**Hand-over after the warehouse visit**

The customer moves stock on four-legged racks that two people now push by hand. They want a low transport robot that drives under a rack, lifts it off the floor and carries it away by itself. We would build 400 a year.

**Racks and load**
- The underside is 400 mm above the floor. The legs leave 750 mm between them. A rack is 1,200 mm long and 850 mm wide, and the robot must not stick out of its length.
- Leave at least 20 mm of air when driving in. Lift the rack at least 20 mm, within 5 s.
- A laden rack weighs up to 600 kg. Its centre of gravity lies up to 500 mm above the underside, and up to 100 mm ahead of or behind the robot's middle.

**Driving**
- 1.2 m/s laden, on dry, clean concrete at 5 to 35 °C.
- Ramps of 3 degrees, and door sills of 5 mm, taken in either direction.
- Crossings are 1.8 m square. The rack may turn with the robot.
- It stops within 0.6 m on the level when laden, also if power fails.
- No lines or markers in the floor. People walk in the same aisles, and it must protect them at every speed.

**Duty and service**
- An eight-hour shift on one charge, at about eight trips an hour, each 30 m laden and 30 m empty. It recharges unattended within 2 hours.
- With a flat battery, one person must be able to push the empty robot clear.
- The workshop hoist lifts 200 kg, so the empty robot must weigh less.

**Maker**
A sheet-metal and machining shop. Its deburring tumbler takes nothing longer than 300 mm.

The designer's answer:

The rack sets the height. With its underside at 400 mm, a 365 mm robot has 35 mm of air above it. A 60 mm stroke uses that up and lifts the rack 25 mm. The body is 950 x 650 mm, which leaves about 48 mm to each leg over the skirt screws.

I plan on 160 kg empty but size the running gear for 775 kg gross, because it may come out nearer to 175. The hard case is a brake stop with 600 kg standing 500 mm above the raised plate and 100 mm off the middle.

## Keeping the driven wheels loaded

The rack may turn with the robot, so I need no turntable. Two driven wheels at mid-length, steered by their speed difference, turn it on the spot. Four swivel casters carry the corners. Steered drive units would add two more axes for a sideways motion that nobody asks for.

Six wheels on a rigid frame leave the driven pair in the air over a dip. Springs are the usual cure, but the brakes put 1.4 kN into the floor, which at a friction of 0.55 needs 2.6 kN on the two wheels. The empty robot weighs 1.6 kN, so such springs would lift its casters.

Instead the weight itself loads them. On each side a rocker with the front caster and the driven wheel swings on an axle 240 mm ahead of the middle. If the rear casters stood on the frame, only the front axle would load the driven wheels: about 20% of the weight with the load 100 mm to the rear, needing a friction of 0.9. So each rear caster gets a trailing arm on a second axle, 255 mm behind the middle, and the arm's nose bears on the rocker through a shackle aimed at mid-length. The front axle then passes 160/400 = 0.40 of its load to the driven wheels, and the rear one 145/400 = 0.36. With the motors' own weight that makes 39%, or 3.0 kN. The rockers move 2.5 degrees each way, about 10 mm at the wheel, between steel lugs.

The axles are 30 mm ground shafts through both frame walls. In the worst stop a front pivot carries 3.4 kN. With the offsets of wheel and caster, the axle sees 217 N m where it leaves its boss: 82 MPa, under a third of shaft steel's yield. The front caster then takes 2.2 kN against its 2.9 kN rating.

At a rolling resistance of 5%, level running needs 775 x 9.81 x 0.05 x 0.09 / 2 = 17 N m a wheel. A 3 degree ramp adds 18. A 750 W, 48 V servo gives 2.39 x 20 x 0.94 = 45 N m through a 20:1 planetary reducer. At 3,000 rpm a 180 mm wheel would run at 1.4 m/s, so 1.2 is within reach. The wheel's middle lies only 9 mm beyond the reducer's output flange, which keeps the tilting moment on its bearings small. The two motors lie in line across the robot with 11 mm between their tails.

Each motor has a spring-applied brake worth 64 N m at the wheel. Together they give 2 x 64 / 0.09 = 1.42 kN, or 1.83 m/s², and stop the robot in 0.39 m.

## Sixty millimetres of lift under a thin deck

A scissor is flat, but with 400 mm arms that start 60 mm apart it needs about 41 kN of horizontal push to raise 6.2 kN. Four screws would need four nuts, four thrust bearings and a drive to every corner. I choose four cranks of 30 mm throw on two cross shafts. Half a turn gives the stroke, and at the top the load stands straight over the shafts, so travel shocks do not reach the gears.

Rack and deck need 630 x 9.81 x 0.03 = 185 N m with the cranks level. A 400 W servo drives an 80:1 worm reducer, limited to 55 N m, and a 20:80 spur stage, which gives 55 x 4 x 0.96, or about 210 N m. The worm is self-locking and the motor has a brake, so the lift holds without power.

A coupling rod between the shafts could let the rear cranks go either way at dead centre, exactly where I stop. An 08B chain does not. With the load 100 mm to the rear it pulls 3.2 kN against a breaking load of 17.8. The rear sprocket sits on a keyless bush, so the rear cranks can be timed at any angle. The shaft bearings, size 6205, see under 5 kN against a static rating of 7.8. In a brake stop the bending at a crank's key seat is 3.0 kN x 33 mm = 99 N m, or 91 MPa. The notch about doubles that, against C45's yield of 305.

The deck only lies on the crank rollers, so the cranks cannot pull it down on a hand. It must not tip off them either. In the worst stop the tipping moment is about 715 N m and the weight holds with 824. Four 25 mm posts in bronze bushes take side loads only. Their 0.3 mm of play lets the posts lean, so chain stretch does not bind them.

## A steel box that needs no large tooling

At 400 a year the frame is laser-cut S235 with tabs, bent where useful, and welded. Its 6.35 mm walls carry the axles and have seats open at the top, so each lift shaft drops in complete with its bearings. Pivots, hubs and housings are turned. The cranks are C45, the gears 42CrMo4, whose teeth have to be hardened. The waist and the upper band are vacuum-formed ABS, which needs only simple moulds at this size.

The top plate is 6.35 mm 6061, about 10 kg. In steel it would weigh 29 and bring the robot too near the hoist's limit. The top plate, base plate, band floor, skirts and rocker arms do not fit the tumbler, so their edges get a 0.4 mm chamfer on the mill or router. The trailing arms, cheeks, aprons, drive tray, battery strap and inner frame plates are too long as well, and their chamfers must still be drawn.

## Seeing between the legs, and the wiring

Two 270 degree lidars stand at opposite corners in an open slot between skirt and band, so together they see all round and between the rack's legs. A depth camera looks forward and a small lidar that hangs through the base plate looks for low obstacles.

The flat 48 V, 24 Ah pack slides out to the rear over the rear axle. The servo drives sit on an aluminium tray above the wheel motors, which spreads their heat. Nothing electric rides on the deck, so no cable has to follow it. Motor leads have loops for the rockers. The leads of the band and of the end skirts' sensors end in couplers, with slack to unplug them.

Stop buttons and bumpers act through a safety relay on all three drives, with neither the computer nor the control board between. A separate standby battery frees the wheel brakes for pushing.

## Building it and getting back in

The welded frame gets its axles, then rockers, arms, shackles and casters. Electronics are screwed down from above. The worm reducer, shafts, cranks and chain follow, and the chain is set with both crank pairs level. The deck carrier comes down with the guide bushes already on its posts, and these are tightened last. Then come battery, skirts, waist, band and top plate. For a new pack, the top plate comes off to reach its plugs, then the rear skirt and one stop.

## What the brief gets

- **Lift and payload:** met on paper. 600 kg rises 25 mm in 4 s, with 210 N m for 185.
- **Fit:** met. 365 mm high for 400, about 653 wide for 750 and 1,006 long over the stop buttons for 1,200.
- **Speed and ramp:** met on paper, 35 N m for 45 rated.
- **Turning:** the rack's diagonal is 1.47 m, so it fits. I estimate 350 N m to scrub the casters round and 430 available from the tyres; to be tested.
- **Stopping:** 0.48 m in a controlled stop at 1.5 m/s², 0.39 on the brakes. Both are within 0.6, the first with 0.1 s left for reaction, but need a friction of up to about 0.55, and 0.19 between rack and painted plate, which may need a rubber facing. To be tested; an oily floor would defeat it. Down a 3 degree ramp the controlled stop would ask 1.5 + 0.51 = 2.01 m/s², so the controller must set the drives' stopping ramp to no more than 1.3 there. The closest case is a brake stop in reverse with the load 100 mm to the rear: by estimate a caster lifts at 2.0 m/s², and the brakes give 1.83. Their tolerance can use up that 9%, so this needs its own test; if a caster lifts, weaker brakes must go in, as 0.6 m takes little over 1.2.
- **Sills:** forwards about 5 mm by estimate at the worst load position, at a creep and a friction of 0.55; to be tested. Missed in reverse at a creep, where a load 100 mm to the rear leaves only about 3 mm. So the controller must take sills, which are marked in its map, at 0.3 m/s, and back off for a new run if halted against one. Raising the whole weight by the missing 2 mm takes 775 x 9.81 x 0.002 = 15 J, and the run brings 775 x 0.3² / 2 = 35; to be tested, with the jolt to casters and load.
- **Finding its way:** the lidars and camera need no markers; to be tested.
- **People:** missed. The lidars are not safety rated, and a 22 mm bumper can absorb a stop only from below 0.26 m/s. Under a rack, which reaches about 100 mm further, it does not even touch first. Safety-rated scanners must replace the lidars and stop the drives through the safety relay before robot or rack reaches anyone. They are larger, and must look out below 200 mm, the thickness of the usual test body for someone lying down. The slot starts at 220, so it has to be worked out again.
- **Shift:** 1,152 Wh over 8 h is 144 W. Electronics take up to 96, and the trips need 31 at the wheels. Not shown: usual losses in converter and drives make that about 107 + 41 = 148. The brakes' 31 W fall away at rest, but the safety-rated scanners draw more than the lidars' 2 W each. The average has to be worked out with them, then tested; above 144 W it takes a larger pack.
- **Recharge:** met on paper, 24 Ah at 16 A in 1.5 h, through two rear contacts that it backs on to a dock. Dock and charger are still to be designed.
- **Pushing:** about 86 N of rolling resistance plus the drag of the reducers; to be tested.
- **Mass:** met by estimate, 160 to 175 kg; to be weighed.
- **Temperature:** to be tested with the covers on.

Two hazards stay. The gap under the plate closes from 64 to 4 mm. The rack lands when 39 mm are left, and from there only the deck's own 290 N closes it. Lights warn while it moves. On the way up, the 35 mm between plate and rack close with the lift's full force. So the scanners must also halt the lift, both ways, while anyone is within arm's reach; how their field leaves out rack legs has to be worked out.

## People unguarded, sills only with a run

The safety-rated scanners and their hold on the lift aren't in the model below yet. Without them the robot can't be released, because people can be hurt. Nor can it be until the run at sills is tested, because they are taken both ways.

design.py (build123d, millimetres) builds the pieces and their assembly, and ends with product, the parts list, where each made piece names the folder of its shop programs. Its other words: bodies: what moves as one, the first standing still; joins: how the copies of a body hold; joints: a tree, each at 0 in the pose drawn; stops: copies that meet at the end of a range; loops: pins that close a linkage; couples: gears, screws, belts and cables; followers: pushed along until they touch; rolls: how it runs on the floor; cables: drawn only; order: each copy with the way it comes from, and how far; show: about six seconds of the product at work; along: threaded on before the wire is fixed; carries: the load of its use; yearly: how many are made in a year; spec: the ratings, loads, sizes and flows of such a product; drives: what moves each axis; tools: tool points with their payload; unit: two parts of one bought reducer or screw. Part 1 of 4:

FILE: design.py
"""Under-rack lifting robot, 600 kg. Front at -x, left side at -y, floor at z = 0."""
from math import acos, atan2, cos, degrees, hypot, pi, radians, sin, tan

from build123d import *


# ---------------------------------------------------------------- stock
T1, T2, T3, T5, T6, T8, T10, T13, T16, T25 = 1.52, 1.9, 3.04, 4.76, 6.35, 7.94, 9.53, 12.7, 15.88, 25.4
CLEAR = {3: 3.4, 4: 4.5, 5: 5.5, 6: 6.6, 8: 9, 10: 11}  # ISO 273 medium
PITCH = {3: 0.5, 4: 0.7, 5: 0.8, 6: 1, 8: 1.25, 10: 1.5}
SINK = 2.24  # head of ISO 10642 over its thread
LEAD = 0.5  # lead-in chamfer
EDGE = 0.4  # chamfer on cut edges that a hand meets, where the piece is too large to tumble
FINGER = 12  # IEC 60529 test finger
RELIEF = 2  # where two bends meet
ROD_THREAD, END_THREAD, SHOE_THREAD = 18, 15, 20  # depths of blind threads
BOTH = (-1, 1)  # left and right, or front and rear

# ---------------------------------------------------------------- outside
LENGTH, WIDTH, HEIGHT, CORNER = 950, 650, 365, 95
SKIRT_Z0, SKIRT_Z1, SEAM_X, SEAM, SKIRT_RETURN = 38, 208, 340, 0.6, 25
SKIRT_SCREW_OFF, SKIRT_SCREW_ZS = 10, (87, 173)
LEDGE_Z, SHOULDER, WAIST_LIP, RIM_GAP, SLOT_TOP = 220, 15, 4, 1, 288
WAIST_X, WAIST_Y, WAIST_CUT, WAIST_R = 392, 258, 36, 20
SHELL = 3  # wall of the formed covers
WAIST_DRAFT, BAND_DRAFT = 3, 2
BAND_SPACER, BAND_EDGE = 60, 8
SLEEVE_D, SLEEVE_L = 8, 3.2  # the floor is screwed down on sleeves, so the waist can expand
FLOOR_Z = SLOT_TOP - SHELL + SLEEVE_L
FLOOR_TOP = FLOOR_Z + T3
BAND_TOP = FLOOR_TOP + BAND_SPACER + SHELL
PLATE_INSET, PLATE_Z = 10, HEIGHT - T6
PLATE_SCREW_XS, PLATE_SCREW_Y = (-310, -100, 100, 310), 152
PLATE_SCREWS = [(x, s * PLATE_SCREW_Y) for x in PLATE_SCREW_XS for s in BOTH]
FACE_Z, BUTTON_Y, STOP_PROUD, STOP_HOLE, START_HOLE = 321, 160, 28, 22.5, 19.5  # IEC 60947-5-1 22 mm, and 19 mm
WINDOW_L, WINDOW_H, WINDOW_LAP, WINDOW_T = 76, 12, 7, 2
DOCK_Z, DOCK_HOLE = 180, 8.3
BUMPER_L, BUMPER_H, BUMPER_D, BUMPER_Z, BUMPER_R, BUMPER_CAP = 436, 15, 22, 52, 3, 2
LIDAR_X, LIDAR_Y, LIDAR_D, LIDAR_TIP, LIDAR_TOP = 409, 263, 48, 38, 284
FOOT_W, FOOT_H, FOOT_TOP, FOOT_R, FOOT_SCREW = 55, 25, 225, 3, 43
WHEEL_D, WHEEL_W, WHEEL_Y = 180, 50, 265
AXLE_Z = WHEEL_D / 2

# ---------------------------------------------------------------- inside of the covers
OPENING = (690, 474, 12)  # in the waist and the band floor, for the deck carrier
BAND_OPENING = (688, 476, 12)  # too close round the carrier for a finger
FLOOR_GAP = 2.5
RISERS, RISER, RISER_PITCH = [(e * 361, e * 66) for e in BOTH], (16, 80, 17), 11  # feed-through couplers in the shelves: the band's leads unplug there
RISER_EAR, RISER_SUNK, RISER_WINDOW = (104, 3), 9, (20, 108, 6)  # length and thickness over the ears; the window in waist and floor
RISER_SCREWS = [(x, y + s * 46) for x, y in RISERS for s in BOTH]
FLOOR_SCREWS = [(e * 363, y) for e in BOTH for y in (-150, 0, 150)]
SPACERS = [(e * x, s * y) for x, y in ((440, 205), (150, 285)) for e in BOTH for s in BOTH]
LIGHT_X, LIGHT_L, LIGHT_W, LIGHT_SLOT, LIGHT_PITCH, LIGHT_GAP, DIFFUSER_T = 415, 330, 20, (88, 12), 104, 4, 3
LIGHT_WINDOWS, LIGHT_HOLES = [k * LIGHT_PITCH for k in (-1, 0, 1)], [(k - 1.5) * LIGHT_PITCH for k in range(4)]
LIGHT_SCREWS = [(e * LIGHT_X, y) for e in BOTH for y in LIGHT_HOLES]
LIGHT_PLUG = 146  # from the middle of the board
BOARD_T = 1.6
CAMERA, CAMERA_BACK, CAMERA_SCREW = (90, 25, 25), 440, 45
CAMERA_FOOT, CAMERA_BRACKET_W, CAMERA_FOOT_SCREW = 27, 64, 17
CAMERA_FOOT_SCREWS = [(T3 - CAMERA_BACK - CAMERA_FOOT_SCREW, s * CAMERA_SCREW / 2) for s in BOTH]
ANTENNAS, ANTENNA_SCREW = [(-400, s * 200) for s in BOTH], 26
RAIL_H, RAIL_STEM, RAIL_HEAD, RAIL_SCREW_YS = 5, (2, 6), 10.6, (-192, -65, 65, 192)  # stem: height, width
HOOD_WALL, HOOD_LIP, HOOD_RIB = 2, 2.3, 2.4  # the rail's head squeezes the hood's lips against the skirt
RAIL_LEAD_Y, RAIL_LEAD_D, RAIL_LEAD_HOLE = -170, 5, 3.6
COUPLER, COUPLER_Y, COUPLER_Z, COUPLER_PITCH = (40, 24, 20), -162, 150, 16  # inside each end skirt; its sensors' leads end there
STRIP = (424, 7, 3)  # tape switch in the bumper
CONTACT, CONTACT_Y, CONTACT_Z = (36, 22, 4), 25, 110  # length, height, corner
BLOCK, BLOCK_BOSS, BLOCK_SCREW = (136, 44, 10), (100, 34, 3), 120
CONTACT_SUNK, CONTACT_SLEEVE_HOLE = 5, 8.2
GRIP, GRIP_Y, GRIP_SCREW = (7, 26, 7), 54, 18  # strain reliefs of the charge leads, on the block's back
GRIP_SCREWS = [(s * GRIP_Y, k * GRIP_SCREW / 2) for s in BOTH for k in BOTH]

# ---------------------------------------------------------------- frame
BASE_Z, BASE_INSET = 32, 12
BASE_TOP = BASE_Z + T5
WALL_X, WALL_Y, SHELF_TOP = 378, 175, SLOT_TOP - SHELL
WALL_IN, WALL_TOP = WALL_Y - T6, SHELF_TOP - T6
WALL_FOOT_X, WALL_NOSE_Z, WALL_WINDOW = 305, 145, (64, 152)
MAIN_SWITCH, MAIN_SWITCH_HOLE, MAIN_SWITCH_FLAT = (162, 280), 22.5, 10  # under the robot, in a well that opens to the right side
WALL_CABLE = ((MAIN_SWITCH[0], 114), 42)
WALL_HOLES = [((-125, 95), 64), WALL_CABLE, ((110, 225), 60)]
SLING_X, SLING_Z, SLING_D = 160, 258, 18  # for shackles, with the top plate off
TAB_L, TAB_SHORT, TAB_PLAY = 30, 0.5, (0.2, 0.4)  # tabs end short of the far face; play along and across the slot
FOOT_TAB_X, SHELF_TAB_X, BULKHEAD_TAB_Y, RIB_TAB_Z, LIDAR_TAB_Y = 195, 330, 120, 191, 240
WHEEL_NOTCH, DRIVE_NOTCH = (100, 198), (56, 128)  # half length, and the y where it ends
SHELF_X, SHELF_Y, GEAR_NOTCH = 279, 195, (39, 42)
BULKHEAD_XS, DRIVE_TRAY_TOP, BULKHEAD_FLANGE, BULKHEAD_HOLE, TRAY_SCREW = (-75, 135), 168, 28, 64, (18, 154)
BULKHEAD_TOP = DRIVE_TRAY_TOP - T5
WELD_NUT = {5: (10, 4, 7), 8: (14, 6.5, 10.5)}  # DIN 929: across flats, height, hole in the sheet
RIB_X, RIB_END, RIB_Z0, RIB_NOSE = 362, 315, 165, 12
RIB_Z1 = LEDGE_Z - SHELL
POST_WEB, POST_FLANGE, POST_H, POST_SCREW_Y, POST_SCREW_ZS = 44, 34, 150, 300, (174, 188)
POST_Z = sum(SKIRT_SCREW_ZS) / 2
BRACKET_Y, BRACKET_W, BRACKET_FOOT, BRACKET_H, BRACKET_GAP = 118, 40, 36, 26, 1
LIDAR_SHELF_TOP, LIDAR_CABLE, LIDAR_POCKET, LIDAR_PCD = FOOT_TOP - FOOT_H, 16, 19, 34
LEVEL_PCD = 46  # three set screws in the shelf level each lidar against its foot screws
LOW_LIDAR_X, LOW_LIDAR_Z, LOW_LIDAR_D, LOW_LIDAR_SCREW = -432, 26, 36, 54
CLIP, CLIP_CHANNEL, CLIP_MOUTH, CLIP_Z = (12, 25, 7.5), (21, 5), 2.5, 182.5  # each takes four cables, pressed in from above
CLIPS = [*[(x, 1) for x in (-30, 50, 140, 240, 340)], *[(x, -1) for x in (-190, -110, 50, 120, 240, 340)]]  # on the walls: x, side
WELL_W, WELL_Y, WELL_TOP, WELL_LAND = 104, 240, 92, 8

# ---------------------------------------------------------------- running gear
CASTER_X, CASTER_Y, CASTER_H, CASTER_WHEEL, CASTER_TREAD, CASTER_TRAIL = 400, 220, 110, 80, 38, 24
CASTERS = [(e * CASTER_X, s * CASTER_Y) for e in BOTH for s in BOTH]
CASTER_PLATE, CASTER_HOLES, CASTER_WELL = (104, 88, 5), (84, 68), 144
SWIVEL_Z, SWIVEL_H = CASTER_H - 23, 10
PAD = (112, 96)
PAD_TOP = CASTER_H + T10
# The frame stands on two axles. On each side a rocker (front caster and driven wheel) swings on the front one, and a trailing arm (rear caster)
# on the rear one; the arm's nose bears on the rocker through a shackle that points at the wheel. So both axles load the driven wheels,
# which carry 39% of the weight wherever the load stands. With 600 kg 500 above the raised plate and 100 off centre, all six wheels
# stay down to 2.3 m/s2 going forward and 2 in reverse; the brakes give 1.83.
PIVOT_XS, PIVOT_Z, PIVOT_D = (-240, 255), 75, 30
ROCK = 2.5  # 10 each way at the wheel; the foot of a 3 degree ramp turns the rockers 1.5 degrees
AXLE_BOSS_D, AXLE_BOSS_L, AXLE_BOSS_END, AXLE_SET, AXLE_ACCESS = 50, 32, 191.5, 8, 10
AXLE_PLAY = 0.25  # the bosses are welded on one mandrel; set screws lift the axle against the side that bears
PIVOT_BOSS_L, PIVOT_BUSH_D, PIVOT_BUSH_L, PIVOT_FLANGE_D, PIVOT_FLANGE = 49.6, 36, 20, 46, 3
RUN = 0.06  # bronze bushes on ground h6 shafting
AXLE_L = 2 * (CASTER_Y + PIVOT_BOSS_L / 2 + PIVOT_FLANGE + 0.2)
CAP_D, CAP_T, COLLAR_D = 40, 6, 33
RING_R, ARM_KNEE, ARM_HEEL, ARM_TOE = 68, 345, 330, (452, 126)  # both arms end alike over their casters
ARM_TOP = AXLE_Z + RING_R
ARM_BELLY, ARM_HOLES = [(-260, 40), (-110, 50)], [((-185, 112), 46), ((-115, 106), 56)]
TRAILER_KEEL, TRAILER_ARCH, TRAILER_BACK = [(282, 41), (228, 41)], (208, 128), (240, ARM_TOP)  # the main switch's cables pass under the arch
SHACKLE_LEAN, SHACKLE_REACH, SHACKLE_L, SHACKLE_W, EYE_R = 60, 116, 45, 28, 17
SHACKLE_PINS = [(r * cos(radians(SHACKLE_LEAN)), PIVOT_Z + r * sin(radians(SHACKLE_LEAN))) for r in (SHACKLE_REACH, SHACKLE_REACH + SHACKLE_L)]
SHACKLE_BUSH, SHACKLE_BOLT = (12, 16, 15), (25, 16, 18, 9)  # ISO 2795; ISO 7379 12 x 25: shoulder, M10 thread, head across and high
LUG_XS, LUG_L, LUG_ROOT, LUG_TIP = (-325, -75), 60, 54, 20  # steel stops over each rocker, before and behind its pivot
LUGS = [(x, PIVOT_Z + (ARM_TOP - PIVOT_Z) / cos(radians(ROCK)) + (abs(x - PIVOT_XS[0]) + T13 / 2) * tan(radians(ROCK))) for x in LUG_XS]
REDUCER_PILOT, REDUCER_FLANGE, REDUCER_PCD, REDUCER_BODY, REDUCER_L, REDUCER_OUT = 90, 130, 112, 94, 72, 42
REDUCER_Y = CASTER_Y - T13 / 2
OUTPUT_D, OUTPUT_PCD, DRIVE_RATIO = 70, 52, 20
HUB_D, HUB_DISH, HUB_WEB, HUB_RECESS, HUB_BORE = 164, 144, 12, 3, 25
# DIN 6321 C: the register centres the wheel, and this diamond pin only clocks it, in the 6 H7 hole of the reducer's flange
PIN_HEAD, PIN_SHANK, PIN_LAND, PIN_NOSE = (6, 7), (4, 6), 1, 4  # diameter and length; width of each land; length of the 15 degree nose
TYRE_EDGE, TYRE_CROWN, HUB_RIB_D, HUB_RIB_W = 5, 0.4, 167, 14
HUB_SEAT = REDUCER_Y + REDUCER_OUT - (WHEEL_Y - WHEEL_W / 2)  # from the wheel's inner face
# servo faces: flange, length, spigot, bolt circle, screw, shaft, shaft length, key
DRIVE_SERVO = (80, 136, 70, 90, 6, 19, 35, 6)
LIFT_SERVO = (60, 150, 50, 70, 5, 14, 30, 5)

# ---------------------------------------------------------------- lift
STROKE, OVERRUN = 60, 1.5  # the dead centres end the stroke; sockets and collars stay that far off the bushes
THROW = STROKE / 2
CHAIN_PITCH, SPROCKET_TEETH, CHAIN_SPAN, CHAIN_Y, ROLLER_D, LINK_H = 12.7, 20, 36, -140, 8.51, 11.8  # ISO 606 08B-1
SPROCKET_R = CHAIN_PITCH / 2 / sin(pi / SPROCKET_TEETH)
SPROCKET_W, SPROCKET_L, SPROCKET_HUB = 7.2, 28, 54
LOCK_D, LOCK_FLANGE, LOCK_GAP, LOCK_PCD = 41, (62, 14), 3, 50  # keyless bush 30 x 41 in the rear sprocket: it times the rear cranks
SHAFT_X, SHAFT_Z = CHAIN_SPAN * CHAIN_PITCH / 2, 260
SHAFT_D, SHAFT_END = 30, 24
BEARING, BEARING_Y, BEARING_RING = (25, 52, 15), 159, 33.6  # 6205
BEARING_FLOAT = 0.4  # each way in its housing, for the welded walls' spacing
CLIP_D, CLIP_T, CLIP_GROOVE = 55, 2, 2.15  # DIN 472 52 x 2
HOUSING_D, HOUSING_FLANGE, HOUSING_PCD, HOUSING_Y0, HOUSING_Y1, HOUSING_LIP = 62, 94, 80, 155, 179, 45
HOUSING_SCREWS = [(HOUSING_PCD / 2 * cos(radians(a)), HOUSING_PCD / 2 * sin(radians(a))) for a in (0, 180, 240, 300)]
KEY_W, KEY_H, KEY_SEAT, KEY_HUB = 8, 7, 4, 3.3  # DIN 6885 8 x 7
CRANK_KEY, SPROCKET_KEY, GEAR_KEY, PINION_KEY = 18, 25, 36, 63
CRANK_Y, CRANK_HUB, CRANK_TIP, SPACER_D = 180, 24, 16, 32
WASHER_D, WASHER_T, CRANK_RECESS = 32, 4.5, 4.7
SHAFT_HALF = CRANK_Y + T25 - CRANK_RECESS - 0.5
FOLLOWER_D, FOLLOWER_W, FOLLOWER_STUD, FOLLOWER_SEAT, FOLLOWER_L = 30, 14, 12, 12, 25  # CF12: plain shank, then M12 x 1.5
MODULE, GEAR_TEETH, PINION_TEETH, BACKLASH = 2, 80, 20, 0.15
GEAR_W, GEAR_HUB, GEAR_HUB_L, GEAR_HOLE, GEAR_HOLE_PCD = 25, 54, 18, 25, 104
PINION_W, PINION_COLLAR, PINION_NECK, WORM_BORE = 30, 32, 4, 25
WORM_OFF = (80, -60)  # from the front shaft, 100 mm centres
WORM_X, WORM_Z = -SHAFT_X + WORM_OFF[0], SHAFT_Z + WORM_OFF[1]
WORM_CENTRES, WORM_W, WORM_HUB_W, WORM_SPIGOT, WORM_PCD, WORM_FLANGE, WORM_RATIO = 50, 85, 92, 70, 85, 80, 80  # size 050
ADAPTER_D, ADAPTER_T, ADAPTER_PILOT, ADAPTER_PILOT_L, ADAPTER_BORE = 100, 18, 60, 5, 48
WORM_Y = WALL_IN - ADAPTER_T - WORM_W / 2
STAY_R, STAY_LEG, STAY_ZS, STAY_SCREW_OFF, STAY_SCREW_ZS = 48, 38, (104, 160), 24, (118, 146)
STAY_SCREW_Y = WORM_Y - WORM_W / 2 - STAY_SCREW_OFF
PINION_Y = WORM_Y - WORM_HUB_W / 2
GEAR_Y = PINION_Y - PINION_NECK - PINION_W / 2
GEAR_KEY_Y, SPROCKET_KEY_Y = GEAR_Y - GEAR_HUB_L / 2, CHAIN_Y - SPROCKET_W / 2 + SPROCKET_L / 2
CRANK_KEY_Y = CRANK_Y + 0.5 + CRANK_KEY / 2
SHOE, SHOE_X, SHOE_SCREW = (80, 20, 40), -20, 50  # length, height, width
SHOE_RISE = 50  # takes up 12 mm of chain, which is 1% of wear
SHOE_Z = SHAFT_Z - SPROCKET_R - LINK_H / 2 - SHOE[1] / 2
PAN, PAN_X, PAN_Z, PAN_LIP, PAN_BACK = (212, 42), -214, 136, 11, 25  # catches the gears' grease
PAN_SCREWS = [(x, 153) for x in (-160, -125)]
GUIDE_X, GUIDE_Y, GUIDE_D = PLATE_SCREW_XS[-1], 115, 25
BUSH_D, BUSH_L, BUSH_FLANGE_D, BUSH_FLANGE, BUSH_PCD, WIPER_D, WIPER_H = 34, 24, 62, 8, 50, 31, 4
GUIDE_PLAY = 0.3  # on a land of 20: a post may lean 0.85 degrees, so the rollers alone level the deck and the guides take only side loads
BUSH_FLOAT, GREASE_D, GREASE_W = 0.5, 27, 3  # each way on its screws, until it is tightened on its post
BUSH_SCREWS, BUSH_HOLE = [(0, s * BUSH_PCD / 2) for s in BOTH], 5 + 2 * BUSH_FLOAT
GREASE_Z = BUSH_FLANGE - (BUSH_L + WIPER_H + GREASE_W) / 2
WIPER_GRIP = 0.8  # its lip is that much smaller than the post
BUSH_TOP = SHELF_TOP + BUSH_FLANGE
TUBE_W, TUBE_H, TUBE_WALL, TUBE_R, TUBE_ACCESS, TUBE_KEY_HOLE = 50, 30, 4, 6, 18, 9
TUBE_Z = PLATE_Z - TUBE_H
SOCKET_D, SOCKET_SEAT = 36, 23
SOCKET_Z = BUSH_TOP + OVERRUN
SOCKET_L = TUBE_Z - SOCKET_Z
GUIDE_L = SOCKET_SEAT + BUSH_L + STROKE + 2 * OVERRUN
GUIDE_END = SOCKET_Z + SOCKET_SEAT - GUIDE_L
RIVET_NUT_D, RIVET_NUT_L, RIVET_NUT_PLAIN = 9, 15, 6  # M6
TRACK_Y, TRACK_L, TRACK_UP = CRANK_Y + T25 + 2, 120, 48
TRACK_ROW, TRACK_SCREW_X, TRACK_DOWEL_X, DOWEL_D, DOWEL_PRESS = 33, 44, 18, 8, 0.02
ROLLER_Z = SHAFT_Z - THROW
CHEEK_Y, CHEEK_X, CHEEK_BAR, CHEEK_LOBE_Z = TRACK_Y + T16, GUIDE_X + TUBE_W / 2 + T2, 62, 248
APRON_H = CHEEK_BAR - 2
PROX_X, PROX_D, PROX_L, PROX_BRACKET, PROX_SCREW_ZS, PROX_SCREW_X = -349, 12, 35, (32, 70, 84), (236, 262), -329
PROX_Z, PROX_STEPS = GUIDE_END - CAP_T / 2, (0, STROKE - 4)  # the upper switch stays clear of the bush

# ---------------------------------------------------------------- electrics
BATTERY, BATTERY_Z = (290, 270, 92), PIVOT_Z + PIVOT_D / 2 + 3  # a flat pack: it slides out over the rear axle and under the guide posts
BATTERY_X = BULKHEAD_XS[1] + BATTERY[0] / 2
PACK_STOP, PACK_STOP_SCREW, PACK_STOP_SLOT = (120, 35, 78), (22, 45), 4  # width, foot, height
PACK_STOP_X = BATTERY_X + BATTERY[0] / 2
BATTERY_TRAY_H, STRAP_X, STRAP_W, STRAP_IN, STRAP_END, STRAP_SCREW_Y = 25, 214, 24, 139, 164, 156
BEARER_XS, BEARER_W, BEARER_TAB_Y = [BATTERY_X + e * 128 for e in BOTH], 220, 70
STRAP_H = BATTERY_Z - BASE_TOP + T2 + BATTERY[2] + 1
DRIVE_TRAY_Y, DRIVE_TRAY_CABLE, GROMMET_HOLE = 165, (82, 32), 38
CONTROL_TRAY, CONTROL_TRAY_X, CONTROL_TRAY_FEET, STANDOFF_L = (160, 280), -322, (110, 256), 12
CONTROL_TRAY_TOP, TRAY_FOOT_HOLE = BASE_TOP + STANDOFF_L, 6
BOARD, BOARD_AT, BOARD_SCREWS, BOARD_STANDOFF = (120, 90), (-326, 62), (110, 80), 12
BOARD_Z = CONTROL_TRAY_TOP - T5 + BOARD_STANDOFF
COVER, COVER_FOOT = (130, 106, 70), (80, 18)  # over the board; open only toward the computer, where the cables leave
COVER_SCREWS = [(e * 30, COVER[1] / 2 + 11) for e in BOTH]
BOARD_PLUGS = {"supply": (-40, 38), "can": (-20, 38), "computer": (0, 38), "safety": (20, 38), "dock rear": (40, 38),
               "light front": (-40, -38), "light rear": (-20, -38), "lift down": (0, -38), "lift up": (20, -38), "dock front": (40, -38)}
STOP_L, START_L, DOCK_L, LOW_LIDAR_H, LUG_REACH = 42, 30, 26, 18, 18  # from the mounting face or screw to the lead
EAR, EAR_T = 14, 3.5  # mounting ears of the bought boxes
POWER, SIGNAL = (16, 14), (10, 10)  # plugs: diameter, and length out of the socket
NOSE, SOCKET_H = 6, 7  # of a plug, and of a JST XH socket on a board
UP, DOWN, FORE, AFT, LEFT, RIGHT = (0, 0, 1), (0, 0, -1), (-1, 0, 0), (1, 0, 0), (0, -1, 0), (0, 1, 0)
ACROSS = 90
# bought boxes: size, places as (x, y, turn), sockets as name: (point, way out, plug)
BOXES = {
    "Servo drive": ((124, 34, 88), [(20, y, 0) for y in (-105, -63, -21)],
                    {"supply": ((-52, 0, 88), UP, POWER), "motor": ((52, 0, 88), UP, POWER),
                     "release": ((-62, 0, 70), FORE, SIGNAL),
                     **{name: ((14 * k - 35, 0, 88), UP, SIGNAL) for k, name in enumerate(("can in", "can out", "stop in", "stop out", "brake", "encoder"))}}),
    "Contactor": ((44, 40, 50), [(100, 124, ACROSS)],
                  {"in": ((-9.5, 20, 18), RIGHT, POWER), "out": ((9.5, 20, 18), RIGHT, POWER), "coil": ((-22, 0, 40), FORE, SIGNAL)}),
    "Fuse block": ((100, 64, 34), [(-8, 32, 0)],
                   {"minus": ((50, -22, 20), AFT, POWER), "plus": ((50, 22, 20), AFT, POWER), "chopper": ((-50, -22, 20), FORE, POWER), "converter": ((-50, 22, 20), FORE, SIGNAL),
                    **{name: ((x, 32, 18), RIGHT, POWER) for name, x in (("to contactor", 38), ("from contactor", 19))},
                    **{name: ((x, -18, 34), UP, POWER) for name, x in (("left", -38), ("right", -19), ("lift", 0))}}),
    "Computer": ((120, 110, 44), [(CONTROL_TRAY_X, -58, 0)],
                 {name: ((x, y, 44), UP, SIGNAL) for name, x, y in (("lidar front", -48, -26), ("low lidar", -48, -8), ("camera", -48, 10), ("wifi", -48, 28), ("4g", -30, 28),
                                                                   ("supply", 48, -26), ("lidar rear", 48, 8), ("board", 48, 40))}),
    "Converter": ((100, 44, 36), [(-105, -66, ACROSS)],
                  {name: ((x, 0, 36), UP, SIGNAL) for name, x in (("computer", -36), ("safety", -18), ("standby", 0), ("board", 18), ("in", 36))}),
    "Safety relay": ((90, 45, 62), [(-156, -66, ACROSS)],
                     {**{name: ((x, 12, 62), UP, SIGNAL) for name, x in (("reset", -34), ("stop front", -17), ("release", 0), ("bumper front", 17), ("board", 34))},
                      **{name: ((x, -12, 62), UP, SIGNAL) for name, x in (("bumper rear", -34), ("supply", -17), ("drives", 0), ("coil", 17), ("stop rear", 34))}}),
    "Brake chopper": ((120, 70, 30), [(-126, 88, ACROSS)], {"bus": ((-48, -22, 30), UP, POWER)}),
    "Standby battery": ((100, 36, 62), [(-202, -66, ACROSS)],
                        {name: ((18 * k - 36, 0, 62), UP, SIGNAL) for k, name in enumerate(("left", "right", "state", "in", "switch"))}),
}
FUSE_LID = (92, 34, 4)
BATTERY_SOCKETS = {"plus": ((-122, 60, BATTERY[2]), UP, POWER), "minus": ((-122, 10, BATTERY[2]), UP, POWER),
                   "can": ((-122, -40, BATTERY[2]), UP, SIGNAL), "wake": ((-122, -70, BATTERY[2]), UP, SIGNAL),
                   **{name: ((BATTERY[0] / 2, s * 72, 45), AFT, SIGNAL) for name, s in zip(("charge plus", "charge minus"), BOTH)}}
SWITCH_BODY, SWITCH_NECK, SPINDLE, SPINDLE_L = (46, 40, 45), 12, (8, 3), 10  # spindle: diameter, flat
SWITCH_SOCKETS = {name: ((x, -SWITCH_BODY[1] / 2, 22), LEFT, POWER) for name, x in (("in", 10), ("out", -10))}
DRIVE_SOCKETS = {"power": ((40, 0, -84), AFT, POWER), "brake": ((40, 0, -104), AFT, SIGNAL), "encoder": ((40, 0, -122), AFT, SIGNAL)}
LIFT_SOCKETS = {"power": ((30, 0, -136), AFT, POWER), "encoder": ((30, 0, -116), AFT, SIGNAL), "brake": ((30, 0, -100), AFT, SIGNAL)}
COUPLER_SOCKETS = {name: ((s * COUPLER_PITCH / 2, 0, COUPLER[2]), UP, SIGNAL) for name, s in zip(("bumper", "dock"), BOTH)}
CAMERA_SOCKETS = {"usb": ((CAMERA[0] / 2, 0, CAMERA[2] / 2), AFT, SIGNAL)}
RISER_SOCKETS = {f"{side} {k}": ((0, (k - 4) * RISER_PITCH, z - RISER_SUNK), way, SIGNAL) for side, z, way in (("top", RISER[2], UP), ("under", 0, DOWN)) for k in range(1, 8)}

ON = (Align.CENTER, Align.CENTER, Align.MIN)
UNDER = (Align.CENTER, Align.CENTER, Align.MAX)


# ================================================================ features
def at(point, way=UP, x_way=None):
    """A place whose z points along way."""
    x_way = x_way or (RIGHT if abs(way[0]) > 0.9 else AFT)
    return Plane(origin=point, x_dir=x_way, z_dir=way).location


def circle_of(diameter, count, start=0, centre=(0, 0)):
    return [(centre[0] + diameter / 2 * cos(radians(start + 360 * k / count)), centre[1] + diameter / 2 * sin(radians(start + 360 * k / count))) for k in range(count)]


def corners_of(dx, dy, centre=(0, 0)):
    return [(centre[0] + i * dx / 2, centre[1] + j * dy / 2) for i in BOTH for j in BOTH]


def ring(d, z0, z1, mode=Mode.ADD):
    with Locations((0, 0, z0)):
        Cylinder(d / 2, z1 - z0, align=ON, mode=mode)


def bore(d, z0, z1):
    ring(d, z0, z1, Mode.SUBTRACT)


def holes(places, d, depth, top=0, sink=0, tip=False):
    """Holes from (x, y) on the level top, or from places whose z points out of the piece."""
    with Locations(*[p if isinstance(p, Location) else Pos(*p, top) for p in places]):
        Cylinder(d / 2, depth, align=UNDER, mode=Mode.SUBTRACT)
        if sink:
            Cone(d / 2, sink / 2, (sink - d) / 2, align=UNDER, mode=Mode.SUBTRACT)
        if tip:
            with Locations((0, 0, -depth)):
                Cone(0, d / 2, 0.3 * d, align=UNDER, mode=Mode.SUBTRACT)


def blind_depths(m, thread):
    """Depth of the drilled hole under a thread of that length."""
    return thread + 3 * PITCH[m]


def blind_thread(places, m, thread, top=0):
    holes(places, m, thread, top)
    holes(places, m - PITCH[m], blind_depths(m, thread), top, tip=True)


def rims(part, *where):
    """The circles about z of these (diameter, z)."""
    circles = part.edges().filter_by(GeomType.CIRCLE)
    return [e for e in circles for d, z in where if abs(e.radius - d / 2) < 1e-3 and (e.arc_center - Vector(0, 0, z)).length < 1e-3]


def open_rims(face):
    """A flat face's outline, and its windows and slots that are longer than a finger is thick."""
    return [wire for wire in face.wires() if max(wire.bounding_box().size) > FINGER]


def break_rims(plate, size):
    """Chamfers the open rims of the lowest and the highest face; with no size the piece stays as it is cut."""
    if size:
        faces = plate.faces().sort_by(Axis.Z)
        chamfer([edge for face in (faces[0], faces[-1]) for wire in open_rims(face) for edge in wire.edges()], size)


def near(sketch, *points):
    return [sketch.vertices().sort_by_distance((*p, 0))[0] for p in points]


def folded(points, t, r=None):
    """Section of a bent sheet: one face runs through the points, the metal lies to their left."""
    r = r or t
    line = [Vector(*p) for p in points]
    normals = [(b - a).normalized().rotate(Axis.Z, 90) for a, b in zip(line, line[1:])]
    mitres = [normals[0], *[(a + b) / (1 + a.dot(b)) for a, b in zip(normals, normals[1:])], normals[-1]]
    other = [p + m * t for p, m in zip(line, mitres)]
    with BuildSketch() as section:
        Polygon(*line, *other[::-1], align=None)
        for a, b, p, q in zip(normals, normals[1:], line[1:], other[1:]):
            outer, inner = (p, q) if a.cross(b).Z > 0 else (q, p)
            fillet(near(section, (outer.X, outer.Y)), r + t)
            fillet(near(section, (inner.X, inner.Y)), r)
    return section.sketch


def footprint(inset, z=0):
    with BuildSketch(Plane.XY.offset(z)) as outline:
        RectangleRounded(LENGTH - 2 * inset, WIDTH - 2 * inset, CORNER - inset)
    return outline.sketch


def tabs(points, into, turn=0):
    """Tabs in a sketch, each from a point on its edge toward +y as turned; into is the thickness of the plate that takes them."""
    with Locations(*[Pos(*p) * Rot(0, 0, turn) for p in points]):
        Rectangle(TAB_L, into - TAB_SHORT, align=(Align.CENTER, Align.MIN))


def tab_slots(points, t, turn=0):
    """Slots in a sketch for tabs of that thickness."""
    with Locations(*points):
        Rectangle(TAB_L + TAB_PLAY[0], t + TAB_PLAY[1], rotation=turn, mode=Mode.SUBTRACT)


def keyway(bore_d, z0, z1):
    """Hub keyway toward +x."""
    with Locations((0, 0, z0)):
        Box(bore_d / 2 + KEY_HUB, KEY_W, z1 - z0, align=(Align.MIN, Align.CENTER, Align.MIN), mode=Mode.SUBTRACT)


def key_seat(shaft_d, z, length):
    """Round-ended key seat on the +x side of a shaft along z."""
    with BuildSketch(Plane((shaft_d / 2 - KEY_SEAT, 0, z), x_dir=UP, z_dir=AFT)) as seat:
        SlotOverall(length, KEY_W)
    extrude(seat.sketch, amount=KEY_SEAT, mode=Mode.SUBTRACT)


def spur_section(teeth, z):
    """Involute teeth of 20 degrees, the first on +x."""
    pitch_r, pressure = MODULE * teeth / 2, radians(20)
    base, root, tip = pitch_r * cos(pressure), pitch_r - 1.25 * MODULE, pitch_r + MODULE
    involute = lambda a: tan(a) - a
    half = lambda r: (pi * MODULE / 2 - BACKLASH) / 2 / pitch_r + involute(pressure) - involute(acos(min(base / r, 1)))
    polar = lambda r, a: (r * cos(a), r * sin(a))
    start = max(base, root)
    radii = [start + (tip - start) * k / 4 for k in range(5)]
    step = 2 * pi / teeth
    with BuildLine(mode=Mode.PRIVATE) as tooth:
        for side in BOTH:
            Spline(*[polar(r, side * half(r)) for r in radii])
            if start > root:
                Line(polar(root, side * half(start)), polar(start, side * half(start)))
        ThreePointArc(polar(tip, -half(tip)), polar(tip, 0), polar(tip, half(tip)))
        ThreePointArc(polar(root, half(start)), polar(root, step / 2), polar(root, step - half(start)))
    return Pos(0, 0, z) * Face(Wire([edge.rotate(Axis.Z, 360 * k / teeth) for k in range(teeth) for edge in tooth.edges()]))


def flatted(d, flat):
    """A circle with a flat toward +x, that far from its centre."""
    with BuildSketch() as section:
        Circle(d / 2)
        split(bisect_by=Plane.YZ.offset(flat), keep=Keep.BOTTOM)
    return section.sketch


def plug_nose(size):
    """Section of a plug's nose, keyed by a flat."""
    d = size[0] - 3
    return flatted(d, d / 2 - 1)


def sockets(table):
    for point, way, size in table.values():
        extrude(at(point, way) * plug_nose(size), amount=-NOSE, mode=Mode.SUBTRACT)


def band_face(y=0):
    """A place on the band's sloping front, z pointing out and x to the right side."""
    lean = radians(BAND_DRAFT)
    return at((-LENGTH / 2 + (FACE_Z - SLOT_TOP) * tan(lean), y, FACE_Z), (-cos(lean), 0, sin(lean)), RIGHT)


def lidar_place(end, z):
    """The lidars stand on the diagonal, front left and rear right."""
    return Location((end * LIDAR_X, end * LIDAR_Y, z), (0, 0, 45 if end > 0 else 225))


def box_screws(*names):
    return [p for name in names for x, y, turn in BOXES[name][1] for p in circle_of(BOXES[name][0][0] + EAR, 2, turn, (x, y))]


DRIVE_BOXES, CONTROL_BOXES, BASE_BOXES = ("Servo drive", "Contactor", "Fuse block"), ("Computer",), ("Converter", "Safety relay", "Brake chopper", "Standby battery")
STOP_FACES = [Rot(0, 0, turn) * band_face(-BUTTON_Y) for turn in (0, 180)]
RELEASE_FACE = Rot(0, 0, 180) * band_face(BUTTON_Y)  # the brake release, beside the rear stop button
TRAY_SCREWS = [(x - e * TRAY_SCREW[0], s * TRAY_SCREW[1]) for x, e in zip(BULKHEAD_XS, BOTH) for s in BOTH]
TRAY_FEET = corners_of(*CONTROL_TRAY_FEET, (CONTROL_TRAY_X, 0))
WORM_SCREWS = circle_of(WORM_PCD, 4, 45, (WORM_X, WORM_Z))
STAY_SCREWS = circle_of(WORM_PCD, 4, 225)[:3]  # the fourth place lies behind the gear
PACK_STOP_SCREWS = [(PACK_STOP_X + PACK_STOP_SCREW[0], s * PACK_STOP_SCREW[1]) for s in BOTH]


# ================================================================ frame, welded
def make_base_plate(edge=EDGE):
    with BuildPart() as plate:
        with BuildSketch() as outline:
            add(footprint(BASE_INSET))
            for half, end in (WHEEL_NOTCH, DRIVE_NOTCH):
                with Locations(*[(0, s * (end + WIDTH / 4)) for s in BOTH]):
                    RectangleRounded(2 * half, WIDTH / 2, 12, mode=Mode.SUBTRACT)
            with Locations(*[(x + x / CASTER_X * CASTER_WELL / 2, y + y / CASTER_Y * CASTER_WELL / 2) for x, y in CASTERS]):
                RectangleRounded(2 * CASTER_WELL, 2 * CASTER_WELL, CASTER_WELL / 2, mode=Mode.SUBTRACT)
            fillet(near(outline, *corners_of(LENGTH, 2 * CASTER_Y - CASTER_WELL), *corners_of(2 * CASTER_X - CASTER_WELL, WIDTH)), 8)
            fillet([v for v in outline.vertices() if abs(abs(v.X) - WHEEL_NOTCH[0]) < 0.1 and abs(v.Y) > WHEEL_Y], 8)
            with Locations((MAIN_SWITCH[0], WELL_Y + WELL_LAND + WIDTH / 4)):
                RectangleRounded(WELL_W - 2 * WELL_LAND, WIDTH / 2, 12, mode=Mode.SUBTRACT)
            tab_slots(corners_of(2 * FOOT_TAB_X, 2 * WALL_Y - T6), T6)
            tab_slots([(x - e * T3 / 2, s * BULKHEAD_TAB_Y) for x, e in zip(BULKHEAD_XS, BOTH) for s in BOTH], T3, ACROSS)
            tab_slots([(x, s * BEARER_TAB_Y) for x in BEARER_XS for s in BOTH], T3, ACROSS)
        extrude(amount=T5)
        holes([(x, s * (AXLE_BOSS_END - AXLE_SET)) for x in PIVOT_XS for s in BOTH], AXLE_ACCESS, T5, T5)
        holes([(LOW_LIDAR_X, 0)], LOW_LIDAR_D + 1, T5, T5)
        break_rims(plate, edge)
        holes([(LOW_LIDAR_X, s * LOW_LIDAR_SCREW / 2) for s in BOTH], 4, T5, T5)
        holes([*box_screws(*BASE_BOXES), *TRAY_FEET], 4, T5, T5)
        holes([*[(STRAP_X, s * STRAP_SCREW_Y) for s in BOTH], *PACK_STOP_SCREWS], 5, T5, T5)
    return plate.part


def make_side_wall():
    """Lies with x along the robot and y up. Both walls are alike."""
    half, top = WALL_WINDOW
    with BuildPart() as wall:
        with BuildSketch() as outline:
            Polygon((-WALL_FOOT_X, BASE_TOP), (-half, BASE_TOP), (-half, top), (half, top), (half, BASE_TOP), (WALL_FOOT_X, BASE_TOP),
                    (WALL_FOOT_X, WALL_NOSE_Z), (WALL_X, WALL_NOSE_Z), (WALL_X, WALL_TOP), (-WALL_X, WALL_TOP), (-WALL_X, WALL_NOSE_Z), (-WALL_FOOT_X, WALL_NOSE_Z), align=None)
            fillet(near(outline, (-half, top), (half, top), (-WALL_FOOT_X, WALL_NOSE_Z), (WALL_FOOT_X, WALL_NOSE_Z)), 16)
            with Locations(*[(e * SHAFT_X, WALL_TOP) for e in BOTH]):  # open seats: the shafts drop in complete
                SlotCenterToCenter(2 * (WALL_TOP - SHAFT_Z), HOUSING_D + 0.4, rotation=90, mode=Mode.SUBTRACT)
            with Locations(*[(SHOE_X + e * SHOE_SCREW / 2, SHOE_Z + SHOE_RISE / 2) for e in BOTH]):
                SlotCenterToCenter(SHOE_RISE, CLEAR[6], rotation=90, mode=Mode.SUBTRACT)
            tabs([(e * FOOT_TAB_X, BASE_TOP) for e in BOTH], T5, 180)
            tabs([(e * SHELF_TAB_X, WALL_TOP) for e in BOTH], T6)
            tab_slots([(e * (RIB_X + T5 / 2), RIB_TAB_Z) for e in BOTH], T5, ACROSS)
            tab_slots([(x, z + LUG_ROOT / 2) for x, z in LUGS], T13, ACROSS)
        extrude(amount=T6)
        for centre, d in WALL_HOLES:
            holes([centre], d, T6, T6)
        holes([(e * SLING_X, SLING_Z) for e in BOTH], SLING_D, T6, T6)
        holes([(x, PIVOT_Z) for x in PIVOT_XS], AXLE_BOSS_D + 0.4, T6, T6)
        holes([(e * SHAFT_X + x, SHAFT_Z + z) for e in BOTH for x, z in HOUSING_SCREWS], CLEAR[6], T6, T6)
        holes([(WORM_X, WORM_Z)], ADAPTER_PILOT + 0.4, T6, T6)
        holes(WORM_SCREWS, CLEAR[8], T6, T6)
        holes([(PROX_SCREW_X, z) for z in PROX_SCREW_ZS], CLEAR[5], T6, T6)
    return wall.part


def make_bulkhead():
    """Stands on its origin, the flange toward +x. Both bulkheads are alike."""
    height = BULKHEAD_TOP - BASE_TOP
    with BuildPart() as bulkhead:
        extrude(Plane.XZ * folded([(BULKHEAD_FLANGE, height), (0, height), (0, 0)], T3), amount=WALL_IN, both=True)
        with BuildSketch(Plane.YZ):
            tabs([(s * BULKHEAD_TAB_Y, 0) for s in BOTH], T5, 180)
        extrude(amount=T3)
        holes([at((0, y, height / 2), FORE) for y in (-105, 0, 105)], BULKHEAD_HOLE, T3)
        holes([(TRAY_SCREW[0], s * TRAY_SCREW[1]) for s in BOTH], WELD_NUT[5][2], T3, height)
        holes([at((0, STAY_SCREW_Y, z - BASE_TOP), FORE) for z in STAY_SCREW_ZS], WELD_NUT[8][2], T3)
    return bulkhead.part


def make_guide_shelf():
    """Drawn for the rear, about the robot's middle."""
    with BuildPart() as shelf:
        with BuildSketch():
            with Locations(((SHELF_X + WALL_X) / 2, 0)):
                RectangleRounded(WALL_X - SHELF_X, 2 * SHELF_Y, 8)
            with Locations((SHELF_X, -GEAR_Y)):
                RectangleRounded(2 * GEAR_NOTCH[0], GEAR_NOTCH[1], 6, mode=Mode.SUBTRACT)
            tab_slots([(SHELF_TAB_X, s * (WALL_Y - T6 / 2)) for s in BOTH], T6)
            with Locations(RISERS[1]):
                RectangleRounded(RISER[0] + 0.6, RISER[1] + 0.6, 2, mode=Mode.SUBTRACT)
        extrude(amount=T6)
        holes(RISER_SCREWS[2:], 3, T6, T6)
        for s in BOTH:
            holes([(GUIDE_X, s * GUIDE_Y)], BUSH_D + 4 * BUSH_FLOAT, T6, T6)
            holes([(GUIDE_X + x, s * GUIDE_Y + y) for x, y in BUSH_SCREWS], 5, T6, T6)
        holes([p for p in FLOOR_SCREWS if p[0] > 0], 5, T6, T6)
    return shelf.part


def rib():
    with BuildPart() as plate:
        with BuildSketch():
            Polygon((WALL_Y, RIB_Z0), (RIB_END, RIB_Z0), (RIB_END, RIB_Z1 - RIB_NOSE), (RIB_END - RIB_NOSE, RIB_Z1), (WALL_Y, RIB_Z1), align=None)
            tabs([(WALL_Y, RIB_TAB_Z)], T6, ACROSS)
            tab_slots([(LIDAR_TAB_Y, LIDAR_SHELF_TOP - T5 / 2)], T5)
        extrude(amount=T5)
        holes([(POST_SCREW_Y, z) for z in POST_SCREW_ZS], 5, T5, T5)
    return plate.part


def make_front_rib():
    return rib()


def make_rear_rib():
    return rib()


def make_lidar_shelf():
    """Drawn for the rear right corner, about the robot's middle."""
    foot, reach = lidar_place(1, 0), (FOOT_W / 2 + 2) * 2 ** 0.5
    x0 = RIB_X + T5
    with BuildPart() as shelf:
        with BuildSketch() as outline:
            Polygon((x0, WALL_Y + 8), (LIDAR_X + reach, LIDAR_Y - 20), (LIDAR_X + reach, LIDAR_Y), (LIDAR_X, LIDAR_Y + reach), (x0, LIDAR_Y + reach), align=None)
            fillet([v for v in outline.vertices() if v.X > x0 + 1], 6)
            tabs([(x0, LIDAR_TAB_Y)], T5, ACROSS)
        extrude(amount=T5)
        holes([(LIDAR_X, LIDAR_Y)], LIDAR_CABLE, T5, T5)
        holes([foot * Pos(x, y, T5) for x, y in corners_of(FOOT_SCREW, FOOT_SCREW)], 3, T5)
        holes([foot * Pos(x, y, T5) for x, y in circle_of(LEVEL_PCD, 3, 60)], 4, T5)
    return shelf.part


def make_caster_pad():
    with BuildPart() as pad:
        with BuildSketch():
            RectangleRounded(*PAD, 8)
        extrude(amount=T10)
        holes(corners_of(*CASTER_HOLES), 8, T10, T10)
    return pad.part


def make_stop_lug():
    """Stands on edge, x pointing out from the wall; the rocker meets its lower edge."""
    with BuildPart() as lug:
        with BuildSketch() as outline:
            Polygon((0, 0), (LUG_L, 0), (LUG_L, LUG_TIP), (LUG_TIP, LUG_ROOT), (0, LUG_ROOT), align=None)
            fillet([v for v in outline.vertices() if v.X > 1], 5)
            tabs([(0, LUG_ROOT / 2)], T6, ACROSS)
        extrude(amount=T13)
    return lug.part


def make_switch_well():
    """Roofs and backs the notch in the base plate; the main switch hangs through it, clocked by a flat."""
    half, height, y0, y1 = WELL_W / 2, WELL_TOP - BASE_TOP, WELL_Y - MAIN_SWITCH[1], WIDTH / 2 - BASE_INSET - MAIN_SWITCH[1]
    inset = 2 * T3 + RELIEF
    with BuildPart() as well:
        extrude(Plane.XZ.offset(-y1) * folded([(half, -height), (half, 0), (-half, 0), (-half, -height)], T3), amount=y1 - y0 - inset, dir=LEFT)
        extrude(Plane.YZ * folded([(0, 0), (y0, 0), (y0, -height)], T3), amount=half - inset, both=True)
        extrude(flatted(MAIN_SWITCH_HOLE, MAIN_SWITCH_FLAT + 0.25), amount=-T3, mode=Mode.SUBTRACT)
    return well.part


def make_axle_boss():
    with BuildPart() as boss:
        ring(AXLE_BOSS_D, 0, AXLE_BOSS_L)
        bore(PIVOT_D + AXLE_PLAY, 0, AXLE_BOSS_L)
        chamfer(boss.edges().filter_by(GeomType.CIRCLE), 1)
        holes([at((AXLE_BOSS_D / 2, 0, AXLE_BOSS_L - AXLE_SET), AFT)], 8, AXLE_BOSS_D / 2)
    return boss.part


def make_bumper_bracket():
    """Backs the skirt behind the bumper."""
    with BuildPart() as bracket:
        extrude(Plane.XZ * folded([(-BRACKET_FOOT, 0), (0, 0), (0, BRACKET_H)], T3), amount=BRACKET_W / 2, both=True)
    return bracket.part


def make_battery_tray():
    half = BATTERY[1] / 2 + 0.5 + T2
    with BuildPart() as tray:
        extrude(Plane.YZ * folded([(-half, BATTERY_TRAY_H), (-half, 0), (half, 0), (half, BATTERY_TRAY_H)], T2), amount=BATTERY[0] / 2 - 5, both=True)
        holes(corners_of(120, 120), 90, T2, T2)
    return tray.part


def make_tray_bearer():
    """Stands on edge, x across the robot and y up from the base plate."""
    with BuildPart() as bearer:
        with BuildSketch():
            Rectangle(BEARER_W, BATTERY_Z - BASE_TOP, align=(Align.CENTER, Align.MIN))
            tabs([(s * BEARER_TAB_Y, 0) for s in BOTH], T5, 180)
        extrude(amount=T3)
    return bearer.part


# ================================================================ rockers and wheels
def arm_toe(end):
    """An arm's outline over its caster, from its back round to its heel."""
    return [(end * x, z) for x, z in ((ARM_KNEE, ARM_TOP), ARM_TOE, (ARM_TOE[0], PAD_TOP), (ARM_HEEL, PAD_TOP))]

def tangent(point, centre, r, side):
    """Where a line from the point touches the circle."""
    way = Vector(*point) - Vector(*centre)
    turn = atan2(way.Y, way.X) + side * acos(r / way.length)
    return centre[0] + r * cos(turn), centre[1] + r * sin(turn)


def make_rocker_arm(edge=EDGE):
    """Lies with x along the robot and y up, the wheel's axis at (0, AXLE_Z)"""
    toe, eye, touch = arm_toe(-1), SHACKLE_PINS[0], tangent(ARM_BELLY[1], (0, AXLE_Z), RING_R, 1)
    with BuildPart() as arm:
        with BuildSketch() as outline:
            with BuildLine():
                Polyline((0, ARM_TOP), *toe, *ARM_BELLY, touch)
                ThreePointArc(touch, (RING_R, AXLE_Z), (0, ARM_TOP))
            make_face()
            fillet(near(outline, ARM_BELLY[1]), 60)
            fillet(near(outline, toe[0], toe[-1], ARM_BELLY[0]), 30)
            with Locations((eye[0] / 2, (eye[1] + AXLE_Z) / 2)):  # the horn that the shackle stands on
                SlotCenterToCenter(hypot(eye[0], eye[1] - AXLE_Z), 2 * EYE_R, rotation=degrees(atan2(eye[1] - AXLE_Z, eye[0])))
            fillet(near(outline, *[tuple(Vector(0, AXLE_Z) + (Vector(*eye) - Vector(0, AXLE_Z)).normalized().rotate(Axis.Z, k * 15) * RING_R)[:2] for k in BOTH]), 12)
        extrude(amount=T13)
        for centre, d in ARM_HOLES:
            holes([centre], d, T13, T13)
        break_rims(arm, edge)
        holes([(0, AXLE_Z)], REDUCER_PILOT + 0.03, T13, T13)
        holes(circle_of(REDUCER_PCD, 6, 30, (0, AXLE_Z)), CLEAR[8], T13, T13)
        holes([(PIVOT_XS[0], PIVOT_Z)], AXLE_BOSS_D + 0.4, T13, T13)
        holes([eye], SHACKLE_BUSH[1], T13, T13)
        chamfer([e for e in arm.edges().filter_by(GeomType.CIRCLE) if abs(e.radius - REDUCER_PILOT / 2) < 0.1], LEAD)
    return arm.part


def make_trailing_arm():
    """Lies like the rocker arm; its nose reaches over the wheel"""
    toe, eye = arm_toe(1), SHACKLE_PINS[1]
    over, under = tangent(TRAILER_BACK, eye, EYE_R, 1), tangent(TRAILER_ARCH, eye, EYE_R, -1)
    with BuildPart() as arm:
        with BuildSketch() as outline:
            with BuildLine():
                Polyline(over, TRAILER_BACK, *toe, *TRAILER_KEEL, TRAILER_ARCH, under)
                ThreePointArc(under, (eye[0] - EYE_R, eye[1]), over)
            make_face()
            fillet(near(outline, TRAILER_BACK), 60)
            fillet(near(outline, toe[0], toe[-1], TRAILER_ARCH), 30)
            fillet(near(outline, *TRAILER_KEEL), 25)
        extrude(amount=T13)
        holes([(PIVOT_XS[1], PIVOT_Z)], AXLE_BOSS_D + 0.4, T13, T13)
        holes([eye], SHACKLE_BUSH[1], T13, T13)
    return arm.part


def make_shackle_plate():
    with BuildPart() as plate:
        with BuildSketch():
            with Locations((SHACKLE_L / 2, 0)):
                SlotCenterToCenter(SHACKLE_L, SHACKLE_W)
        extrude(amount=T5)
        holes([(0, 0), (SHACKLE_L, 0)], SHACKLE_BUSH[0], T5, T5)
    return plate.part


def make_pivot_boss():
    with BuildPart() as boss:
        ring(AXLE_BOSS_D, 0, PIVOT_BOSS_L)
        bore(PIVOT_BUSH_D, 0, PIVOT_BOSS_L)
        chamfer(boss.edges().filter_by(GeomType.CIRCLE), 1)
    return boss.part


def make_pivot_bush():
    d, inside = PIVOT_BUSH_D + 0.05, PIVOT_D + RUN + 0.04  # the bore closes as the bush is pressed in
    with BuildPart() as bush:
        ring(d, -PIVOT_BUSH_L, 0)
        ring(PIVOT_FLANGE_D, 0, PIVOT_FLANGE)
        bore(inside, -PIVOT_BUSH_L, PIVOT_FLANGE)
        chamfer(rims(bush, (d, -PIVOT_BUSH_L), (inside, -PIVOT_BUSH_L), (inside, PIVOT_FLANGE), (PIVOT_FLANGE_D, PIVOT_FLANGE)), LEAD)
    return bush.part


def tapped_rod(d, length):
    """Ground shafting, chamfered and tapped M10 at both ends."""
    with BuildPart() as rod:
        ring(d, 0, length)
        chamfer(rod.edges().filter_by(GeomType.CIRCLE), 1)
        blind_thread([at((0, 0, length)), at((0, 0, 0), DOWN)], 10, ROD_THREAD)
    return rod.part


def make_pivot_axle():
    return tapped_rod(PIVOT_D, AXLE_L)


def end_disc(d):
    with BuildPart() as cap:
        ring(d, 0, CAP_T)
        bore(CLEAR[10], 0, CAP_T)
        chamfer(cap.edges().filter_by(GeomType.CIRCLE), LEAD)
    return cap.part


def make_axle_cap():
    return end_disc(CAP_D)


def make_wheel_hub():
    """Stands on its inner face"""
    inner, outer = HUB_SEAT - HUB_RECESS, HUB_SEAT + HUB_WEB
    with BuildPart() as hub:
        ring(HUB_D, 0, WHEEL_W)
        ring(HUB_RIB_D, (WHEEL_W - HUB_RIB_W) / 2, (WHEEL_W + HUB_RIB_W) / 2)  # keys the tyre, which also bonds to the primed rim
        bore(HUB_DISH, 0, inner)
        bore(HUB_DISH, outer, WHEEL_W)
        bore(OUTPUT_D + 0.03, inner, HUB_SEAT)
        bore(HUB_BORE, 0, WHEEL_W)
        fillet(rims(hub, (HUB_DISH, inner), (HUB_DISH, outer)), 4)
        chamfer(rims(hub, (HUB_DISH, 0), (HUB_DISH, WHEEL_W), (OUTPUT_D + 0.03, inner)), 1)
        holes(circle_of(OUTPUT_PCD, 6, 30), CLEAR[8], HUB_WEB, outer)
        holes([(OUTPUT_PCD / 2, 0)], PIN_SHANK[0] - DOWEL_PRESS, HUB_WEB, outer)
    return hub.part


def make_tyre():
    with BuildPart() as tyre:
        with BuildSketch(Plane.XZ) as section:
            shoulder = WHEEL_D / 2 - TYRE_CROWN
            Polygon((HUB_D / 2, 0), (shoulder, 0), (WHEEL_D / 2, WHEEL_W / 2), (shoulder, WHEEL_W), (HUB_D / 2, WHEEL_W), align=None)
            fillet(near(section, (shoulder, 0), (shoulder, WHEEL_W)), TYRE_EDGE)
        revolve(axis=Axis.Z)
        bore(HUB_RIB_D, (WHEEL_W - HUB_RIB_W) / 2, (WHEEL_W + HUB_RIB_W) / 2)
    return tyre.part


# ================================================================ lift drive
def lift_shaft(*keys):
    seat, shoulder = BEARING[0] + 0.01, BEARING_Y + BEARING[2] + 1
    end = SHAFT_END - 0.02
    with BuildPart() as shaft:
        ring(SHAFT_D, -BEARING_Y, BEARING_Y)
        ring(seat, -shoulder, shoulder)
        ring(end, -SHAFT_HALF, SHAFT_HALF)
        chamfer(rims(shaft, *[(d, s * z) for s in BOTH for d, z in ((SHAFT_D, BEARING_Y), (end, SHAFT_HALF))]), LEAD)
        chamfer(rims(shaft, *[(seat, s * shoulder) for s in BOTH]), 0.3)
        blind_thread([at((0, 0, SHAFT_HALF)), at((0, 0, -SHAFT_HALF), DOWN)], 6, END_THREAD)
        for s in BOTH:
            key_seat(SHAFT_END, s * CRANK_KEY_Y, CRANK_KEY)
        for z, length in keys:
            key_seat(SHAFT_D, z, length)
    return shaft.part


def make_front_shaft():
    return lift_shaft((SPROCKET_KEY_Y, SPROCKET_KEY), (GEAR_KEY_Y, GEAR_KEY))


def make_rear_shaft():
    return lift_shaft()


def make_bearing_housing():
    """z = 0 is the flange's face on the wall."""
    z0, z1, seat = HOUSING_Y0 - WALL_IN, HOUSING_Y1 - WALL_IN, BEARING_Y - WALL_IN
    with BuildPart() as housing:
        ring(HOUSING_FLANGE, z0, 0)
        ring(HOUSING_D, 0, z1)
        bore(HOUSING_LIP, z0, z1)
        bore(BEARING[1], seat - BEARING_FLOAT, z1)  # 6205 outer ring, H7
        bore(CLIP_D, seat + BEARING[2] + BEARING_FLOAT, seat + BEARING[2] + BEARING_FLOAT + CLIP_GROOVE)
        chamfer(rims(housing, (HOUSING_D, z1), (BEARING[1], z1), (HOUSING_FLANGE, z0), (HOUSING_FLANGE, 0), (HOUSING_LIP, z0)), LEAD)
        holes(HOUSING_SCREWS, 6, -z0)
    return housing.part


def make_crank_spacer():
    length = CRANK_Y - BEARING_Y - BEARING[2]
    with BuildPart() as spacer:
        ring(SPACER_D, 0, length)
        bore(BEARING[0] + 0.2, 0, length)
        chamfer(spacer.edges().filter_by(GeomType.CIRCLE), 0.3)
    return spacer.part


def make_crank():
    """The keyway points to +x and the pin lies at -x."""
    lean = acos((CRANK_HUB - CRANK_TIP) / THROW)
    hub, tip = (-CRANK_HUB * cos(lean), CRANK_HUB * sin(lean)), (-THROW - CRANK_TIP * cos(lean), CRANK_TIP * sin(lean))
    with BuildPart() as crank:
        with BuildSketch():
            with BuildLine():
                ThreePointArc(hub, (CRANK_HUB, 0), (hub[0], -hub[1]))
                ThreePointArc(tip, (-THROW - CRANK_TIP, 0), (tip[0], -tip[1]))
                for s in BOTH:
                    Line((hub[0], s * hub[1]), (tip[0], s * tip[1]))
            make_face()
        extrude(amount=T25)
        bore(SHAFT_END, 0, T25)
        bore(WASHER_D + 1, T25 - CRANK_RECESS, T25)
        chamfer(rims(crank, (SHAFT_END, 0)), LEAD)
        keyway(SHAFT_END, 0, T25)
        holes([(-THROW, 0)], FOLLOWER_STUD, T25, T25)  # bored for the follower's shank, tapped below it
    return crank.part


def make_end_washer():
    with BuildPart() as washer:
        ring(WASHER_D, 0, WASHER_T)
        chamfer(washer.edges().filter_by(GeomType.CIRCLE), 0.3)
        holes([(0, 0)], CLEAR[6], WASHER_T, WASHER_T, sink=6 * SINK)
    return washer.part


def make_gear():
    inside = SHAFT_D + 0.02
    with BuildPart() as gear:
        extrude(spur_section(GEAR_TEETH, 0), amount=GEAR_W, dir=UP)
        ring(GEAR_HUB, -GEAR_HUB_L, 0)
        bore(inside, -GEAR_HUB_L, GEAR_W)
        chamfer(rims(gear, (inside, GEAR_W), (inside, -GEAR_HUB_L), (GEAR_HUB, -GEAR_HUB_L)), 1)
        keyway(SHAFT_D, -GEAR_HUB_L, GEAR_W)
        holes(circle_of(GEAR_HOLE_PCD, 8), GEAR_HOLE, GEAR_W, GEAR_W)
        holes([at((0, GEAR_HUB / 2, -GEAR_HUB_L / 2), RIGHT)], 8, GEAR_HUB / 2)
    return gear.part
